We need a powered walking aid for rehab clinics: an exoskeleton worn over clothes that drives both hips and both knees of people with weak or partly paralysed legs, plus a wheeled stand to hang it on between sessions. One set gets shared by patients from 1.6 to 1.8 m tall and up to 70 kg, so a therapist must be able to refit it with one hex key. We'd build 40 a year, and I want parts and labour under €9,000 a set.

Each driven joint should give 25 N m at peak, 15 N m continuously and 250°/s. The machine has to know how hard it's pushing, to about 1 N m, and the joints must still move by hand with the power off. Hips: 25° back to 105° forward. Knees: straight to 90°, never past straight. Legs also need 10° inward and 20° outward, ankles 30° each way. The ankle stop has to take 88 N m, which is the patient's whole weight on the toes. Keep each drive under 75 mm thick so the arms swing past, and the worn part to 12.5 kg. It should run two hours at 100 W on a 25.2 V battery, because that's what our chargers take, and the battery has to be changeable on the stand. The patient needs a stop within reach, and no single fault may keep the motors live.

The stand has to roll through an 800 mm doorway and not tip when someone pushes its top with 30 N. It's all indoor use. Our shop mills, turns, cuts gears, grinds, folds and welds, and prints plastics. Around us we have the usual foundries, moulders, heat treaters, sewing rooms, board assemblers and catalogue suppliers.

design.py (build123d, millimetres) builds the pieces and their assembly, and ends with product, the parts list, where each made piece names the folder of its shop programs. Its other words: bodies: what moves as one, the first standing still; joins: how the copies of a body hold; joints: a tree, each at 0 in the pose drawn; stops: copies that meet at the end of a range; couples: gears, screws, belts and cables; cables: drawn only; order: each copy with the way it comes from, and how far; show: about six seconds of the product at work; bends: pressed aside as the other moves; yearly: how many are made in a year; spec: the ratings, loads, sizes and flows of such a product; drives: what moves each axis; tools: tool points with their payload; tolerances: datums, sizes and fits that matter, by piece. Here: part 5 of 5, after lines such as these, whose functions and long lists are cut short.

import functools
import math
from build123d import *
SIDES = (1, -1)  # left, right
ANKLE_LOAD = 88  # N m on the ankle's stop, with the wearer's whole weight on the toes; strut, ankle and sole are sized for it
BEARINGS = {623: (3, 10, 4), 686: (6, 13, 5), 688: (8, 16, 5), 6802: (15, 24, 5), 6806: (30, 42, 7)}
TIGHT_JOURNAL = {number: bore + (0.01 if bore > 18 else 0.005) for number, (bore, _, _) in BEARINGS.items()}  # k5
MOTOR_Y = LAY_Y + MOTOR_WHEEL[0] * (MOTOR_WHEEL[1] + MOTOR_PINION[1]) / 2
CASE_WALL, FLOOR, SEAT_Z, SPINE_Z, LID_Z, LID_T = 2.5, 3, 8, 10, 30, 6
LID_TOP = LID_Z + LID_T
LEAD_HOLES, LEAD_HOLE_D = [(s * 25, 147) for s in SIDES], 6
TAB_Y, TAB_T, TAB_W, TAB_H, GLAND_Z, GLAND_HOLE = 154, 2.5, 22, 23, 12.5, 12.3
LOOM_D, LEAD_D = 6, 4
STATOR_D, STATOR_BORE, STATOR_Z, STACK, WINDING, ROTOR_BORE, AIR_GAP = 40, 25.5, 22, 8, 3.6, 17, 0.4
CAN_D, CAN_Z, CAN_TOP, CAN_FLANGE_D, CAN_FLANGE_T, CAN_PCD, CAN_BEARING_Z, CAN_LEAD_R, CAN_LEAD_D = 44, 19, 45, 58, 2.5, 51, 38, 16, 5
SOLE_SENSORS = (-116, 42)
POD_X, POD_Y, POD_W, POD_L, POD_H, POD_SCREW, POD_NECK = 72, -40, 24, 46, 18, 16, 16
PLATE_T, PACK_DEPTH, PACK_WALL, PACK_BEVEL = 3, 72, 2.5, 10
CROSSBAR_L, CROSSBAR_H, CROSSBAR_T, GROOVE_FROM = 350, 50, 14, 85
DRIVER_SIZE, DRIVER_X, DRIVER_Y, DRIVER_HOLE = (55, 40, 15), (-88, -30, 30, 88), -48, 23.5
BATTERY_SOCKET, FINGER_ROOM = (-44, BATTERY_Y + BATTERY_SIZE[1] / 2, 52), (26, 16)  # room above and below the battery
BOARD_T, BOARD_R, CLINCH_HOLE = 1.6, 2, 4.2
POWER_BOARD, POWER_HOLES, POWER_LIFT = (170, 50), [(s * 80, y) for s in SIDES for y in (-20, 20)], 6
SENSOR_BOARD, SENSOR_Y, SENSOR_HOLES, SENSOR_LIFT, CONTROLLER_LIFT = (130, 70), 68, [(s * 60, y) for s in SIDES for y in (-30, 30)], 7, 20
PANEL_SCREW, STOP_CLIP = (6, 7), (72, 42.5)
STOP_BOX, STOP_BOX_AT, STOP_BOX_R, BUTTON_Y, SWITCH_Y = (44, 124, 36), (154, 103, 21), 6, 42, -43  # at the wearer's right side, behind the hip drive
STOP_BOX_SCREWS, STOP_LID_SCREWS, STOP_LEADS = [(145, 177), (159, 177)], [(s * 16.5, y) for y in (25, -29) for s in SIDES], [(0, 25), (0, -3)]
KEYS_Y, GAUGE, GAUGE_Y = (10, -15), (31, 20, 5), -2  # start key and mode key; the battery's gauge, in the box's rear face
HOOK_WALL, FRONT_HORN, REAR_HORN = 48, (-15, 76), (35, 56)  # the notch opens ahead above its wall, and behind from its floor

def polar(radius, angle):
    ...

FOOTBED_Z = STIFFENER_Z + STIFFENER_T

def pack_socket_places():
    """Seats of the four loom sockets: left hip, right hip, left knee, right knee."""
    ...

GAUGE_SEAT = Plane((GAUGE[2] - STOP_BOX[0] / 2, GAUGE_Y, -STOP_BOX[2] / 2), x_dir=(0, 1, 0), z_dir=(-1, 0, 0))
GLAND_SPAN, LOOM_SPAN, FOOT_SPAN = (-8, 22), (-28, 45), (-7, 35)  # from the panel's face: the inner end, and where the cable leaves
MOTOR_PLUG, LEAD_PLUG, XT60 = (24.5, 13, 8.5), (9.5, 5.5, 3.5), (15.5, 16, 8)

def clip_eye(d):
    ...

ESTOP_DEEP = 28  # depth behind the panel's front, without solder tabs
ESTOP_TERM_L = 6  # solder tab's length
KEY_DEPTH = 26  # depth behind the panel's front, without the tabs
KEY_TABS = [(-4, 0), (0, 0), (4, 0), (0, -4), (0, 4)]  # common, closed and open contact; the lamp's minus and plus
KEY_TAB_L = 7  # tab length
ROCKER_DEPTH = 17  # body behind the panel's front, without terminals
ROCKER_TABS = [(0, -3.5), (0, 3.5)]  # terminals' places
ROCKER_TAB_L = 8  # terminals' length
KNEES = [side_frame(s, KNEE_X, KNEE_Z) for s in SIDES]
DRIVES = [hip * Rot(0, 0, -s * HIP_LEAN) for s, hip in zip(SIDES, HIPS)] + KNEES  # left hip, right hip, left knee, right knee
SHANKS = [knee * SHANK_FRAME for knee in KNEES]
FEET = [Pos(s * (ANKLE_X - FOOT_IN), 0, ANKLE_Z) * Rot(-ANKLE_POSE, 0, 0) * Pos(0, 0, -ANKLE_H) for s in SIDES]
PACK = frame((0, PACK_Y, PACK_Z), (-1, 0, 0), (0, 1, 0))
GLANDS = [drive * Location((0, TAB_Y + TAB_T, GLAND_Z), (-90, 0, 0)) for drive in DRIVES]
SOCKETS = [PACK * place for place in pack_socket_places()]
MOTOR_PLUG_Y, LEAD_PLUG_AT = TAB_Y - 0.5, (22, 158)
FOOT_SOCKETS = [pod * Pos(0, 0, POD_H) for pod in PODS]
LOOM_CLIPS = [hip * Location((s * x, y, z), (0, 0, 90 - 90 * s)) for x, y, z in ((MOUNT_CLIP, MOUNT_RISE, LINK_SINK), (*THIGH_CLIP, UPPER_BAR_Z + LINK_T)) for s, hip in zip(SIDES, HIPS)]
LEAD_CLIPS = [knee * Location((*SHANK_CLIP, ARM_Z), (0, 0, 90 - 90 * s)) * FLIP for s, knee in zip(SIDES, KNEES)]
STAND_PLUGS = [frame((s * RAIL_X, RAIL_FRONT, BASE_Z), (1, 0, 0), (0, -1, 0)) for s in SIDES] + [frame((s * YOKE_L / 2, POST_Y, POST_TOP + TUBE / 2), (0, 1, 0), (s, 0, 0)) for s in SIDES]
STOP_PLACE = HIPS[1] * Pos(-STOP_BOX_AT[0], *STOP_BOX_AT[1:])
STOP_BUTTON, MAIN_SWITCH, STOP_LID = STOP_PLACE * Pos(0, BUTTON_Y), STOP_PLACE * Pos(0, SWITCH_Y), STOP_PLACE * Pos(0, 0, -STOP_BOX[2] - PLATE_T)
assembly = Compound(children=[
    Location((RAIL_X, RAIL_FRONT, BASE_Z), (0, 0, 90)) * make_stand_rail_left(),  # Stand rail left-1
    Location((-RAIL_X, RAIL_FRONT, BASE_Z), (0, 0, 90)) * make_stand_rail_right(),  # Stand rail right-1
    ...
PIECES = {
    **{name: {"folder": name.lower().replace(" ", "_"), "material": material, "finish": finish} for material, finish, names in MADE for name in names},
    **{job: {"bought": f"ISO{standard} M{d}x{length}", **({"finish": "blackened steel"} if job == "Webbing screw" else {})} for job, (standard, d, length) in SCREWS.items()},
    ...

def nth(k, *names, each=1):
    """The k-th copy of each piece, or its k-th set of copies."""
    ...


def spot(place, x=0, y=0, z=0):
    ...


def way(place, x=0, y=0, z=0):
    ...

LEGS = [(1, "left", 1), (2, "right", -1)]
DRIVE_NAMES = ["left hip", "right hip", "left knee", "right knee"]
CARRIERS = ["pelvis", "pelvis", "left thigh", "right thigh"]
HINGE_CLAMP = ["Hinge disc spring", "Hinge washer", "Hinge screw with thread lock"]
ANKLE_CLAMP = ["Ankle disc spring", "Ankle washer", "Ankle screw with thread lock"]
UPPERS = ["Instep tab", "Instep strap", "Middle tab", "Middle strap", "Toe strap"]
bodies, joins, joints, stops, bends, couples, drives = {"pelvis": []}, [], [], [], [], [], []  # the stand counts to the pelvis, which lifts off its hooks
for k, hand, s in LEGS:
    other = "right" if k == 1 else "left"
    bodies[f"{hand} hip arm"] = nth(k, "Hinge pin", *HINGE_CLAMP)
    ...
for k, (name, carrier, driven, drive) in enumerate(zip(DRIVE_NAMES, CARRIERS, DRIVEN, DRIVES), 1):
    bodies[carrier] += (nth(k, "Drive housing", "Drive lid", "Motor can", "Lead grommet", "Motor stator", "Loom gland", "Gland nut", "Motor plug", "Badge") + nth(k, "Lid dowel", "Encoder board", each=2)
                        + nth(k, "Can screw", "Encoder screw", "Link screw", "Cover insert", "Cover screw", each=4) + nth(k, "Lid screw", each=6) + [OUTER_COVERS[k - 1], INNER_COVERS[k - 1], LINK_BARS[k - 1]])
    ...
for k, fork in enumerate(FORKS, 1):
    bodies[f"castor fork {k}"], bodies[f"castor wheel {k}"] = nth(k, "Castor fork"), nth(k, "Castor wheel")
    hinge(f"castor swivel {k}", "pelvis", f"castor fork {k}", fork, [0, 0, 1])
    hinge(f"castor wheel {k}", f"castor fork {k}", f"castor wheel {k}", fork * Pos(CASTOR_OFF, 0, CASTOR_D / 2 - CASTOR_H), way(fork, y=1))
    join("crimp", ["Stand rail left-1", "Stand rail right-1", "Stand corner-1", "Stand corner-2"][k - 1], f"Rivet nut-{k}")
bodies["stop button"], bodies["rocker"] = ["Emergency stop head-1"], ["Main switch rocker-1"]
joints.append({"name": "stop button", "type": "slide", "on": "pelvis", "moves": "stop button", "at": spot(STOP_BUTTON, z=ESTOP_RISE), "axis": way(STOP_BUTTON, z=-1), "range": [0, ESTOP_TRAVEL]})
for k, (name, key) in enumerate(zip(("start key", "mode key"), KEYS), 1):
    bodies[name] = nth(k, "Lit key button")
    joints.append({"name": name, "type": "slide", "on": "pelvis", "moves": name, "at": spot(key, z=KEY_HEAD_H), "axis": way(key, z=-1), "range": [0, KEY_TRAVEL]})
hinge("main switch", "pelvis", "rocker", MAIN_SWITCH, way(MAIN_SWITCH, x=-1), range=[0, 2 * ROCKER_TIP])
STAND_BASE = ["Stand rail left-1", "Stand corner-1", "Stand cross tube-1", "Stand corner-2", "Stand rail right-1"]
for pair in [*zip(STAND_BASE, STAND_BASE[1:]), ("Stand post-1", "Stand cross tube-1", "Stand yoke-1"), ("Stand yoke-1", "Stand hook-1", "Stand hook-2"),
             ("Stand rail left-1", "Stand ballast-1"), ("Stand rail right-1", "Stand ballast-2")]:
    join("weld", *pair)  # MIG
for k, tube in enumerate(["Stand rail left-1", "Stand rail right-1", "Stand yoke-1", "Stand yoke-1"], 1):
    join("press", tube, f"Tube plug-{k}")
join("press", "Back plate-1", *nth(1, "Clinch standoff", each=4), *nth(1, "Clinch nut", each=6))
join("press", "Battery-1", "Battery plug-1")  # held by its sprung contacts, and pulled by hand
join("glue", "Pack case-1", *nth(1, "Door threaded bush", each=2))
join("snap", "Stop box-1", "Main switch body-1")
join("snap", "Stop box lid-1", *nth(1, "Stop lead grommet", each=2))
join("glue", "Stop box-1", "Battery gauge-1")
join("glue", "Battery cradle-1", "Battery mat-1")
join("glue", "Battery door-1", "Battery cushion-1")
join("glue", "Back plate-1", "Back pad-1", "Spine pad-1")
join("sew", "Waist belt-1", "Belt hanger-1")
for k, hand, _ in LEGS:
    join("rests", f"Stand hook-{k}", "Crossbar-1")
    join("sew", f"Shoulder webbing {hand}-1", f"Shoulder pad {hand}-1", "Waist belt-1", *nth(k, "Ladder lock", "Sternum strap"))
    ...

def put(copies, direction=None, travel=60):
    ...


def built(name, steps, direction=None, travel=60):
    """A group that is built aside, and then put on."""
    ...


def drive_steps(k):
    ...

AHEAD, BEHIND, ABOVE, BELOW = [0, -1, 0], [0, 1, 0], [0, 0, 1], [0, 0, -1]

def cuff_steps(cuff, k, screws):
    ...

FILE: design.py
def leg_steps(k, hand, s):
    out, inside, shank, foot = [s, 0, 0], [-s, 0, 0], SHANKS[k - 1], FEET[k - 1]
    one = lambda piece, direction=None, each=1, n=k, travel=40: put(nth(n, piece, each=each), direction, travel)
    over, under, toes = way(foot, z=1), way(foot, z=-1), way(foot, y=-1)
    sandal = [
        one("Stirrup"), one("Ankle bush", out), put(f"Thrust washer-{2 * k - 1}", out), put(f"Thrust washer-{2 * k}", inside), one("Sole stiffener", over, travel=110), one("Stirrup screw", under, 4),
        one("Toe filler", toes), one("Sole sensor", over, 2), one("Footbed", over, travel=110), *[one(piece, toes, travel=150) for piece in UPPERS],
        *built(f"{hand} sensor box", [one("Sensor box"), one("Foot socket", over), one("Foot socket nut", under)], over), one("Box screw", under, 2),
        put(f"Midsole {hand}-1", under), one("Tread", under), one("Heel counter", over, travel=110), one("Toe cap", over),
    ]
    strut = [
        one("Ankle head"), one("Ankle rod", ABOVE, 2), one("Rod pin", out, 2, k + 2),
        one("Rod clamp", way(shank, y=1)), one("Rod pin", way(shank, z=-1), 2), one("Shank bar", way(shank, z=-1)), one("Clamp screw", way(shank, z=-1), 2),
    ]
    return [
        *drive_steps(k + 2), one("Lead clip", inside), one("Clip screw", inside, n=k + 4),
        one("Thigh insert", out, 3), *built(f"{hand} upper thigh", [one("Upper thigh bar"), put(f"Hinge bush-{2 * k - 1}", BEHIND), put(f"Hinge bush-{2 * k}", AHEAD)], out), one("Thigh screw", out), one("Thigh lever", out),
        one("Loom clip", out, n=k + 2), one("Clip screw", out, n=k + 2),
        *built(f"{hand} strut", strut, way(shank, z=-1)), one("Shank guide", way(shank, z=-1)), one("Guide screw with thread lock", way(shank, z=1)), one("Cam lever", way(shank, z=1)),
        *built(f"{hand} sandal", sandal, BELOW), one("Ankle pin", inside), *[one(piece, out) for piece in ANKLE_CLAMP], one("Ankle pad", inside), one("Foot plug", over),
        *cuff_steps("upper", k, nth(k, "Cuff screw with thread lock", each=2)), one("Cuff wedge", inside, travel=20), one("Cuff spacer", inside),
        *cuff_steps("lower", k, nth(k, "Spacer screw", each=2)), *cuff_steps("shin", k, nth(k + 2, "Cuff screw with thread lock", each=2)),
    ]


def all_of(piece, count, direction, travel=60):
    return put(nth(1, piece, each=count), direction, travel)


RIGHT, LEFT = [-1, 0, 0], [1, 0, 0]
stop_box_steps = [
    put("Stop box-1"), put(nth(1, "Main switch body", "Main switch rocker"), RIGHT), put(nth(1, "Emergency stop body", "Emergency stop head"), RIGHT), put("Emergency stop nut-1", LEFT),
    put("Emergency stop contacts-1", LEFT), *[put(nth(k, "Lit key body", "Lit key button"), RIGHT) for k in (1, 2)], all_of("Lit key nut", 2, LEFT), put("Battery gauge-1", BEHIND),
    put("Stop box lid-1", LEFT), all_of("Stop lead grommet", 2, LEFT), put(nth(2, "Box screw", each=4), LEFT),
]
panel_steps = [[put(f"Socket panel-{k}"), *[put(nth(n, piece), way(SOCKETS[n - 1], z=z), 40) for n in (k, k + 2) for piece, z in (("Loom socket", 1), ("Loom socket nut", -1))]] for k, _, _ in LEGS]
harness_steps = [
    put("Waist belt-1"), put("Belt hanger-1", BEHIND), {"put": nth(1, "Shoulder webbing left", "Shoulder webbing right"), "in_place": "threaded"},
    *[put(f"{piece} {hand}-1", [-s, 0, 0], 40) for piece in ("Shoulder pad", "Pad binding") for _, hand, s in LEGS],
    *[{"put": [f"Ladder lock-{k}"], "along": f"Shoulder webbing {hand}-1"} for k, hand, _ in LEGS],
    *built("belt buckle", [put(nth(1, "Belt buckle socket", "Belt buckle plug")), {"put": nth(1, "Belt tail", each=2), "in_place": "threaded"}], AHEAD),
    all_of("Sternum strap", 2, AHEAD, 20), put(nth(1, "Chest buckle socket", "Chest buckle plug"), AHEAD),
]
robot_steps = [
    put("Back plate-1"), all_of("Clinch standoff", 4, AHEAD), all_of("Clinch nut", 6, BEHIND), put("Crossbar-1", BEHIND), all_of("Crossbar screw with thread lock", 4, AHEAD),
    all_of("Servo driver", 4, BEHIND), all_of("Driver screw", 8, BEHIND), put("Battery cradle-1", BEHIND), all_of("Cradle screw", 4, BEHIND), put("Battery mat-1", BEHIND),
    all_of("Short standoff", 4, BEHIND), put(nth(1, "Power board", "Sensor board"), BEHIND), all_of("Long standoff", 4, BEHIND), put("Controller-1", BEHIND), all_of("Board screw", 8, BEHIND),
    *built("left sockets", panel_steps[0], BEHIND), *built("right sockets", panel_steps[1], BEHIND), put("Pack clip-1", BEHIND), all_of("Panel screw", 5, BEHIND),
    *built("pack case", [put("Pack case-1"), all_of("Door threaded bush", 2, BEHIND)], BEHIND, 90), all_of("Case screw", 8, BEHIND, 80),
    put(nth(1, "Back pad", "Spine pad"), AHEAD),
    *built("harness", harness_steps, AHEAD), {"put": nth(1, "Anchor strap", each=2), "in_place": "threaded"},
    all_of("Webbing washer", 6, AHEAD, 35), all_of("Webbing screw", 6, AHEAD, 35),
    *[step for k, hand, s in LEGS for step in (
        *built(f"{hand} hip", [*drive_steps(k), put(nth(k, "Pelvic arm"), [-s, 0, 0]), put(nth(k, "Mount screw", each=4), [-s, 0, 0]), put(nth(k, "Loom clip"), [s, 0, 0]), put(nth(k, "Clip screw"), [s, 0, 0])], [s, 0, 0], 100),
        put(nth(k, "Width screw", each=2), AHEAD, 30), *built(f"{hand} leg", leg_steps(k, hand, s), BELOW), put(nth(k, "Hinge pin"), AHEAD),
        *[put(copy, BEHIND, 20) for copy in nth(k, *HINGE_CLAMP)])],
    *built("stop box", stop_box_steps, RIGHT), all_of("Stop box screw", 2, RIGHT), *[put([f"Loom plug-{k}", f"Loom plug-{k + 2}"], [s, 0, 0], 20) for k, _, s in LEGS],
    put("Battery-1", BEHIND, 80), {"put": ["Battery plug-1"], "path": [[0, 0, 9], [0, 40, 0]]}, *built("battery door", [put("Battery door-1"), put("Battery cushion-1", AHEAD)], BEHIND), all_of("Thumb screw", 2, BEHIND),
]
order = [
    *built("stand frame", [put(STAND_BASE[0]), *[put(copy, ABOVE) for copy in STAND_BASE[1:] + nth(1, "Stand post", "Stand yoke")], all_of("Stand hook", 2, AHEAD),
                           put("Stand ballast-1", LEFT), put("Stand ballast-2", RIGHT)]),
    *[put(nth(k, "Tube plug"), way(place, z=1)) for k, place in enumerate(STAND_PLUGS, 1)], all_of("Rivet nut", 4, BELOW),
    *[put(nth(k, "Castor head", "Castor fork", "Castor wheel"), BELOW) for k in range(1, 5)],
    {"group": "robot", "steps": robot_steps}, {"put": ["@robot"], "path": [[0, 0, FRONT_HORN[1] + 4], [0, -450, 0]]},
]


# ---- Cables
def cable(d, *runs, finish="black rubber"):
    """runs: (body, frame, points in that frame)."""
    points = [(body, Vector(spot(place, *p))) for body, place, some in runs for p in some]
    chords = [(b - a).normalized() for (_, a), (_, b) in zip(points, points[1:])]
    headings = [chords[0], *[(a + b).normalized() for a, b in zip(chords, chords[1:])], chords[-1]]
    return {"d": d, "finish": finish, "through": [[body, list(p), list(heading)] for (body, p), heading in zip(points, headings)]}


def leaving(body, fitting, span, run=6):
    return body, fitting, [(0, 0, span[1]), (0, 0, span[1] + run)]


def entering(body, fitting, span):
    return body, fitting, leaving(body, fitting, span)[2][::-1]


def down_clip(body, clip, d):
    x, y, z = spot(clip, *clip_eye(d))
    return body, WORLD, [(x, y, z + rise) for rise in (14, 5, -5, -14)]


WORLD = Location()
POWER_TOP, SENSOR_TOP = CROSSBAR_T + POWER_LIFT + BOARD_T, SENSOR_LIFT + BOARD_T
POWER_PLUGS = {"battery": (-66, -17), "stop box": (62, 19), "logic": (27, 19), **{f"driver {k}": (10 + 14 * k, -17) for k in range(1, 5)}}
SENSOR_PLUGS = {"controller": (0, 28), "logic": (28, -28), "keys": (48, -28), **{name: (-s * 56, y) for name, s, y in zip(DRIVE_NAMES, SIDES * 2, (-12, -12, 12, 12))}}
ENCODER_PLUG = (0, 7)
HIP_LOOM = [(190, 147, 1228), (207, 150, 1229), (221, 157, 1221), (226, 162, 1206), (226, 161, 1189), (223, 152, 1176), (219, 136, 1170), (217, 118, 1169), (216, 102, 1165)]
KNEE_LOOM = [(186, 169, 1229), (199, 160, 1237), (211, 160, 1242), (222, 167, 1242), (228, 178, 1235), (225, 187, 1224), (218, 189, 1215), (211, 186, 1206)]
THIGH_LOOM = [(201, y, z) for y, z in ((26, 840), (37, 834), (48, 835), (63, 836), (76, 823), (73, 806), (58, 798), (46, 801), (38, 810), (31, 818), (20, 822), (6, 816))]
cables = []
GLAND_MOUTH = TAB_Y + TAB_T + GLAND_SPAN[0]

for carrier, drive in zip(CARRIERS, DRIVES):
    # Three phases and the Hall lead run from the stator to the motor plug, and from there in one sleeve into the loom.
    end, z = MOTOR_PLUG[0] / 2, TAB_H + MOTOR_PLUG[2] / 2
    for k, colour in enumerate(("red", "black", "white", "grey")):
        (dx, dy), lane = polar(0.85, 45 + 90 * k), 1.3 * (k - 1.5)
        y, lead = MOTOR_PLUG_Y + 2 * lane, MOTOR_Y + CAN_LEAD_R + dy
        cables.append(cable(1.2, (carrier, drive, [(dx, lead, STATOR_Z + STACK + WINDING), (dx, lead, CAN_TOP - 1), (lane, 135.5, 48), (2 + lane, 140, 45), (8 + lane, 142, 40),
                                                   (18 + lane, 146, 36), (21 + lane, y - 1, 31), (end + 3, y, z), (end, y, z)]), finish=f"{colour} plastic"))
    cables += [
        cable(2.8, (carrier, drive, [(-end, MOTOR_PLUG_Y, z), (-end - 3, MOTOR_PLUG_Y, z), (-20, MOTOR_PLUG_Y - 2, 23), (-17, 147, 16), (-5, 144.4, GLAND_Z), (0, GLAND_MOUTH - 0.5, GLAND_Z), (0, GLAND_MOUTH + 2, GLAND_Z)])),
        cable(1.6, (carrier, drive, [(0, MOTOR_Y + ENCODER_PLUG[1], CAN_TOP + 2), (-5, 128, 47.5), (-8, 135.5, 47), (-9, 141, 41.5), (-8, 145.2, 36), (-3, 144, 24), (0, 144.5, 17), (0, GLAND_MOUTH, GLAND_Z + 2)]), finish="grey plastic"),
        cable(1.6, (carrier, drive, [(0, ENCODER_PLUG[1], LID_TOP + 2), (2, 16, 37.6), (15, 36, 37.4), (15, 54, 37.4), (3, 74, 37.4), (0, 84, 38.2), (0, 88.5, 40.8), (0, 92, 44.8), (0, 98, 47.3),
                                     (0, MOTOR_Y - ENCODER_PLUG[1], CAN_TOP + 2)]), finish="grey plastic"),
    ]
for k, hand, s in LEGS:
    thigh, shank, foot = (f"{hand} {link}" for link in ("thigh", "shank", "foot"))
    sided = lambda *points: [(s * x, y, z) for x, y, z in points]
    (hole_x, hole_y), (plug_x, plug_y), half, core_z = LEAD_HOLES[0], LEAD_PLUG_AT, LEAD_PLUG[0] / 2, FLOOR + LEAD_PLUG[2] / 2
    cables += [
        # The hip's loom bows behind the drive, and is 175 long: the widest and deepest pelvis takes 153 of it.
        cable(LOOM_D, leaving("pelvis", SOCKETS[k - 1], LOOM_SPAN, 3), ("pelvis", WORLD, sided(*HIP_LOOM)), entering("pelvis", GLANDS[k - 1], GLAND_SPAN)),
        # The knee's loom arches with such slack above its clip; below, it hangs in a loop long enough to wrap round the hip's lobe at full flexion.
        # Under the thigh's clip it bows behind the bars, with slack for the thigh's longest setting.
        cable(LOOM_D, leaving("pelvis", SOCKETS[k + 1], LOOM_SPAN, 3), ("pelvis", WORLD, sided(*KNEE_LOOM)), down_clip("pelvis", LOOM_CLIPS[k - 1], LOOM_D),
              ("pelvis", WORLD, sided((204, 202, 1070), (198, 206, 950), (196, 172, 868))), (thigh, WORLD, sided((198, 112, 866), (201, 66, 906), (203, 36, 908))),
              down_clip(thigh, LOOM_CLIPS[k + 1], LOOM_D), (thigh, WORLD, sided(*THIGH_LOOM)), entering(thigh, GLANDS[k + 1], GLAND_SPAN)),
        cable(1.2, (thigh, KNEES[k - 1], sided((hole_x, hole_y, 8), (hole_x + 3, hole_y + 1, 13), (35, 151, 11), (34, plug_y - 1, core_z + 1), (plug_x + half, plug_y, core_z))), finish="grey plastic"),
        cable(1.2, (thigh, KNEES[k - 1], sided((plug_x - half, plug_y, core_z), (13, plug_y - 4, core_z), (11, 147, 6), (5, 144, 9), (1, GLAND_MOUTH, GLAND_Z - 2))), finish="grey plastic"),
        # The foot lead bows behind the strut, with slack for the ankle and for the shank's longest setting.
        cable(LEAD_D, (thigh, KNEES[k - 1], sided(*[(hole_x, y, z) for y, z in ((hole_y, 8), (hole_y, 1), (hole_y - 3.5, -7.5), (hole_y - 12, -11), (100, -9), (56, -8), (44, -10))])),
              (shank, KNEES[k - 1], sided((24, 20, -24), (18, -16, -25))), down_clip(shank, LEAD_CLIPS[k - 1], LEAD_D),
              (shank, WORLD, sided((172, 40, 506), (166, 104, 456), (164, 124, 384), (165, 86, 322), (163, 14, 296), (150, -30, 262))), entering(foot, FOOT_SOCKETS[k - 1], FOOT_SPAN), finish="#4a4842 rubber"),
        *[cable(0.4, (foot, FEET[k - 1], sided((10, y, FOOTBED_Z + 0.3), (16, (y + POD_Y) / 2, FOOTBED_Z + 0.3), (38, POD_Y + 6, FOOTBED_Z + 0.3), (50, POD_Y + 5, FOOTBED_Z + 0.4), (POD_X - 11, POD_Y + 4, FOOTBED_Z + 0.8), (POD_X - 6, POD_Y + 4, FOOTBED_Z + 1.5), (POD_X, POD_Y, FOOTBED_Z + POD_H - 7)))) for y in SOLE_SENSORS],
    ]


def pack_wire(d, start, end, height, finish):
    """Inside the pack: up from one plug, across at that height, and on to the other."""
    (x0, y0, z0), (x1, y1, z1) = start, end
    between = lambda share, z: (x0 + (x1 - x0) * share, y0 + (y1 - y0) * share, z)
    return cable(d, ("pelvis", PACK, [start, between(0.04, (z0 + height) / 2), between(0.3, height), between(0.7, height), between(0.96, (z1 + height) / 2), end]), finish=finish)


def poles(plug, pitch):
    x, y = POWER_PLUGS[plug]
    return [(x + s * pitch / 2, y, POWER_TOP) for s in SIDES]


def box_lead(grommet, bow, above, cores):
    """From the stop box in a bow, with slack for the widest and deepest pelvis, over the crossbar into the pack's clip; there its sheath ends, and its cores go on to their plug."""
    eye = clip_eye(2 * LEAD_D)
    x, y, z, notch = STOP_CLIP[0], STOP_CLIP[1] - eye.X, eye.Z + above * LEAD_D / 2, CROSSBAR_H / 2 + LEAD_D / 2 + 0.5
    return cable(LEAD_D, ("pelvis", STOP_LID, [(*grommet, depth) for depth in (PLATE_T + 2, -1.5, -4)]), ("pelvis", WORLD, bow),
                 ("pelvis", PACK, [*[(along, notch, z + 2) for along in (150, 130, 92)], (x + 5, y, z), (x - 7, y, z), *cores]))


def box_wire(start, end, x, colour):
    """Inside the stop box, under its lid, along the lane at x."""
    return cable(1, ("pelvis", STOP_PLACE, [start, *[(x, start[1] + (end[1] - start[1]) * share, 4 - STOP_BOX[2]) for share in (0.1, 0.9)], end]), finish=f"{colour} plastic")


STOP_CORES, KEY_CORES = ((x, y, 2 - STOP_BOX[2]) for x, y in STOP_LEADS)
SWITCH_TABS = [(x, SWITCH_Y + y, -ROCKER_DEPTH - ROCKER_TAB_L) for x, y in ROCKER_TABS]
START_TABS, MODE_TABS = ([(x, key + y, 1 - KEY_DEPTH - KEY_TAB_L) for x, y in KEY_TABS] for key in KEYS_Y)
cables += [
    *[cable(4, ("pelvis", PACK, [(BATTERY_SOCKET[0] + 3.6 * s, BATTERY_SOCKET[1] - XT60[1] / 2, BATTERY_SOCKET[2]), (BATTERY_SOCKET[0] + 3.6 * s, -64, BATTERY_SOCKET[2]), (x + 5, y - 18, BATTERY_SOCKET[2]), (x, y - 1, 40), (x, y, z)]),
            finish=f"{colour} plastic") for s, (x, y, z), colour in zip(SIDES, poles("battery", 7.2), ("red", "black"))],
    # The stop lead has six cores: two for the switch, and two for each contact of the button. So has the key lead: 3.3 V, two keys, two lamps and ground.
    box_lead(STOP_LEADS[0], [(-167, 162, 1132), (-162, 186, 1154), (-164, 190, 1186), (-168, 168, 1210), (-168, 146, 1214)], 1, [(57, 29, 10), (52, 29, 20), (52, 29, 36), (55, 27, 47), (60, 22, 47), (62, 19, 39), (*POWER_PLUGS["stop box"], POWER_TOP)]),
    box_lead(STOP_LEADS[1], [(-168, 163, 1105), (-167, 188, 1136), (-170, 195, 1184), (-174, 168, 1210), (-173, 143, 1213)], -1, [(52, 29, 4), (44, 29, 10), (42, 30, 18), (45, 35, 24), (48, 40, 19), (48, SENSOR_Y + SENSOR_PLUGS["keys"][1], SENSOR_TOP)]),
    *[box_wire(STOP_CORES, (x, BUTTON_Y + y, 2 - ESTOP_DEEP - ESTOP_TERM_L), x / 2, "yellow") for x in (-4.4, 4.4) for y in (-6.7, 6.7)],
    *[box_wire(STOP_CORES, tab, x, "red") for tab, x in zip(SWITCH_TABS, (9, -9))],
    # Lamps and gauge take their plus from the switch; the keys share their common.
    box_wire(SWITCH_TABS[1], MODE_TABS[4], 7.5, "red"), box_wire(MODE_TABS[4], START_TABS[4], 7.5, "red"), box_wire(MODE_TABS[0], START_TABS[0], -7, "orange"),
    box_wire(KEY_CORES, START_TABS[0], -3, "orange"), *[box_wire(KEY_CORES, tabs[n], x, "grey") for tabs in (START_TABS, MODE_TABS) for n, x in ((2, 3), (3, -2))],
    *[cable(1, ("pelvis", STOP_PLACE, [start, (-7, GAUGE_Y + dy, -28), (-11, GAUGE_Y + dy, -19), tuple(GAUGE_SEAT.origin + (0, dy, 0))]), finish=f"{colour} plastic")
      for start, dy, colour in ((MODE_TABS[4], -1.2, "red"), (KEY_CORES, 1.2, "black"))],
    cable(1.6, ("pelvis", PACK, [(*POWER_PLUGS["logic"], POWER_TOP), (27, 20, 30), (27, 27, 30), (27, 30, 22), (28, 38, 17), (28, SENSOR_Y + SENSOR_PLUGS["logic"][1], SENSOR_TOP)]), finish="grey plastic"),
    cable(1, ("pelvis", PACK, [(0, SENSOR_Y + SENSOR_PLUGS["controller"][1], SENSOR_TOP), (4, 98, 20), (16, 107, 28), (30, 102, 42), (40, 88, 44), (40, 82, SENSOR_TOP + CONTROLLER_LIFT + BOARD_T + 9)]), finish="grey plastic"),
    pack_wire(1.6, (-40, SENSOR_Y - 16, SENSOR_TOP + CONTROLLER_LIFT + BOARD_T + 9), (DRIVER_X[1], DRIVER_Y - 16, DRIVER_SIZE[2]), 60, "blue plastic"),
    *[pack_wire(1.6, (a + 10, DRIVER_Y - 16, DRIVER_SIZE[2]), (b - 10, DRIVER_Y - 16, DRIVER_SIZE[2]), 26, "blue plastic") for a, b in zip(DRIVER_X, DRIVER_X[1:])],
    *[pack_wire(2, pole, (x + 2.5 * s, DRIVER_Y + 16, DRIVER_SIZE[2]), 42, f"{colour} plastic")
      for k, x in enumerate(DRIVER_X, 1) for s, pole, colour in zip(SIDES, poles(f"driver {k}", 5), ("red", "black"))],
]
for name, x, place in zip(DRIVE_NAMES, (DRIVER_X[k] for k in (0, 3, 1, 2)), pack_socket_places()):
    (end, y, z), (plug_x, plug_y), s = spot(place, z=LOOM_SPAN[0]), SENSOR_PLUGS[name], math.copysign(1, x)
    cables += [
        cable(2.5, ("pelvis", PACK, [(x + 10 * s, DRIVER_Y + 16, DRIVER_SIZE[2]), (x + 14 * s, DRIVER_Y + 17, 25), (100 * s, -26, 30), (94 * s, 10, 30), (87 * s, y - 13, z + 4), (92 * s, y - 3, z), (end, y - 2, z)]), finish="red plastic"),
        cable(2, ("pelvis", PACK, [(plug_x, SENSOR_Y + plug_y, SENSOR_TOP), (plug_x + 3 * s, SENSOR_Y + plug_y, 18), (74 * s, SENSOR_Y + plug_y - 4, 22), (89 * s, y + 5, z), (end, y + 2, z)]), finish="grey plastic"),
    ]


def stride(lead, trail):
    """One step: the leading leg swings through and lands, while the other pushes off."""
    poses = [((24, 62, 4, -1), (-2, 6, 2, -4)), ((28, 4, 3, -9), (-12, 10, 3, 2)), ((14, 16, 2, -11), (-6, 36, 3, -26))]
    names = lambda hand: [f"{hand} {joint}" for joint in ("hip", "knee", "abduction", "ankle")]
    return [{"move": dict(zip(names(lead) + names(trail), a + b)), "seconds": 0.65} for a, b in poses]


product = {
    "name": "Lower limb wearable exoskeleton robot on its display stand",
    "yearly": 40,
    "pieces": PIECES, "bodies": bodies, "joins": joins, "joints": joints, "stops": stops, "bends": bends, "couples": couples, "drives": drives, "order": order,
    # Rails. Battery, 25.2 V, 30 A fuse on the power board. Motor rail: from the fuse through two 30 A relays in series to the four servo drivers; 4 A in walking, 28 A with all at peak torque and full speed.
    # A small third relay, beside the second and fed like it, charges the rail through a 0.5 A fuse and 22 ohm; only then the second closes. Nothing else leads round a contact.
    # Before that each channel is closed alone: voltage on the rail then shows a welded contact, and the controller sounds the alarm and doesn't start.
    # Logic: from the fuse through the main switch to the relays' coils, the keys' lamps, the gauge and the 5 V, 1.5 A converter, which feeds controller, sensor board and sounder; 3.3 V, 0.2 A from there to encoders, sole sensors and keys.
    # Each channel's coils lie in series with its own contact of the stop button and its own watchdog, which drops out 45 ms after the controller's last beat; either channel cuts all four drives. There are no brakes and no fans.
    # After switching on and after each stop a latch keeps both watchdogs off until the start key is pressed. The mode key steps through stand, walk and sit; the therapist's tablet sets the help by Bluetooth.
    # The controller reads the battery's volts: at 20% the sounder beeps and the mode key blinks; at 10% (12 minutes left) both stay on until the wearer sits, and the help then fades out.
    # Each motor (5.4 A, 7.7 A peak) and its Hall sensors: servo driver, pack socket, loom, gland, motor plug. Encoders: the loom's own buffer on the sensor board, the same loom, rotor's board, joint's board.
    # A knee's loom takes 21 of the 22 contacts: two for each phase, 5 for the Hall sensors, 9 to the sensor board, and one for the screen round the signals.
    # Sole sensors: tail, sensor box, foot lead, its plug in the knee, knee loom, sensor board. The controller reaches the drivers by CAN (blue) and the sensor board by a ribbon.
    "cables": cables,
    "show": 2 * (stride("left", "right") + stride("right", "left")) + [{"move": {joint["name"]: 0 for joint in joints[:8]}, "seconds": 0.7}],
    "tools": [{"on": f"Sole stiffener-{k}", "at": spot(foot, z=FOOTBED_Z), "payload_kg": 0} for k, foot in enumerate(FEET, 1)],  # the wearer's weight passes through the soles to the ground
    "tolerances": {"Rotor shaft": {"features": [{"at": [TIGHT_JOURNAL[623] / 2, 0, SEAT_Z - BEARINGS[623][2] / 2], "size": "h5", "ra": 0.4}]}},  # the nose journal is tight in every 623
    "spec": {"grams": 12500 + 22500,
             "volts": 25.2, "watts": 100, "run_hours": 2,
             "loads": [{"joint": drive["joint"], "newton_metres": drive["peak"]} for drive in drives[::2]] + [{"joint": "left ankle", "newton_metres": ANKLE_LOAD}]},
}
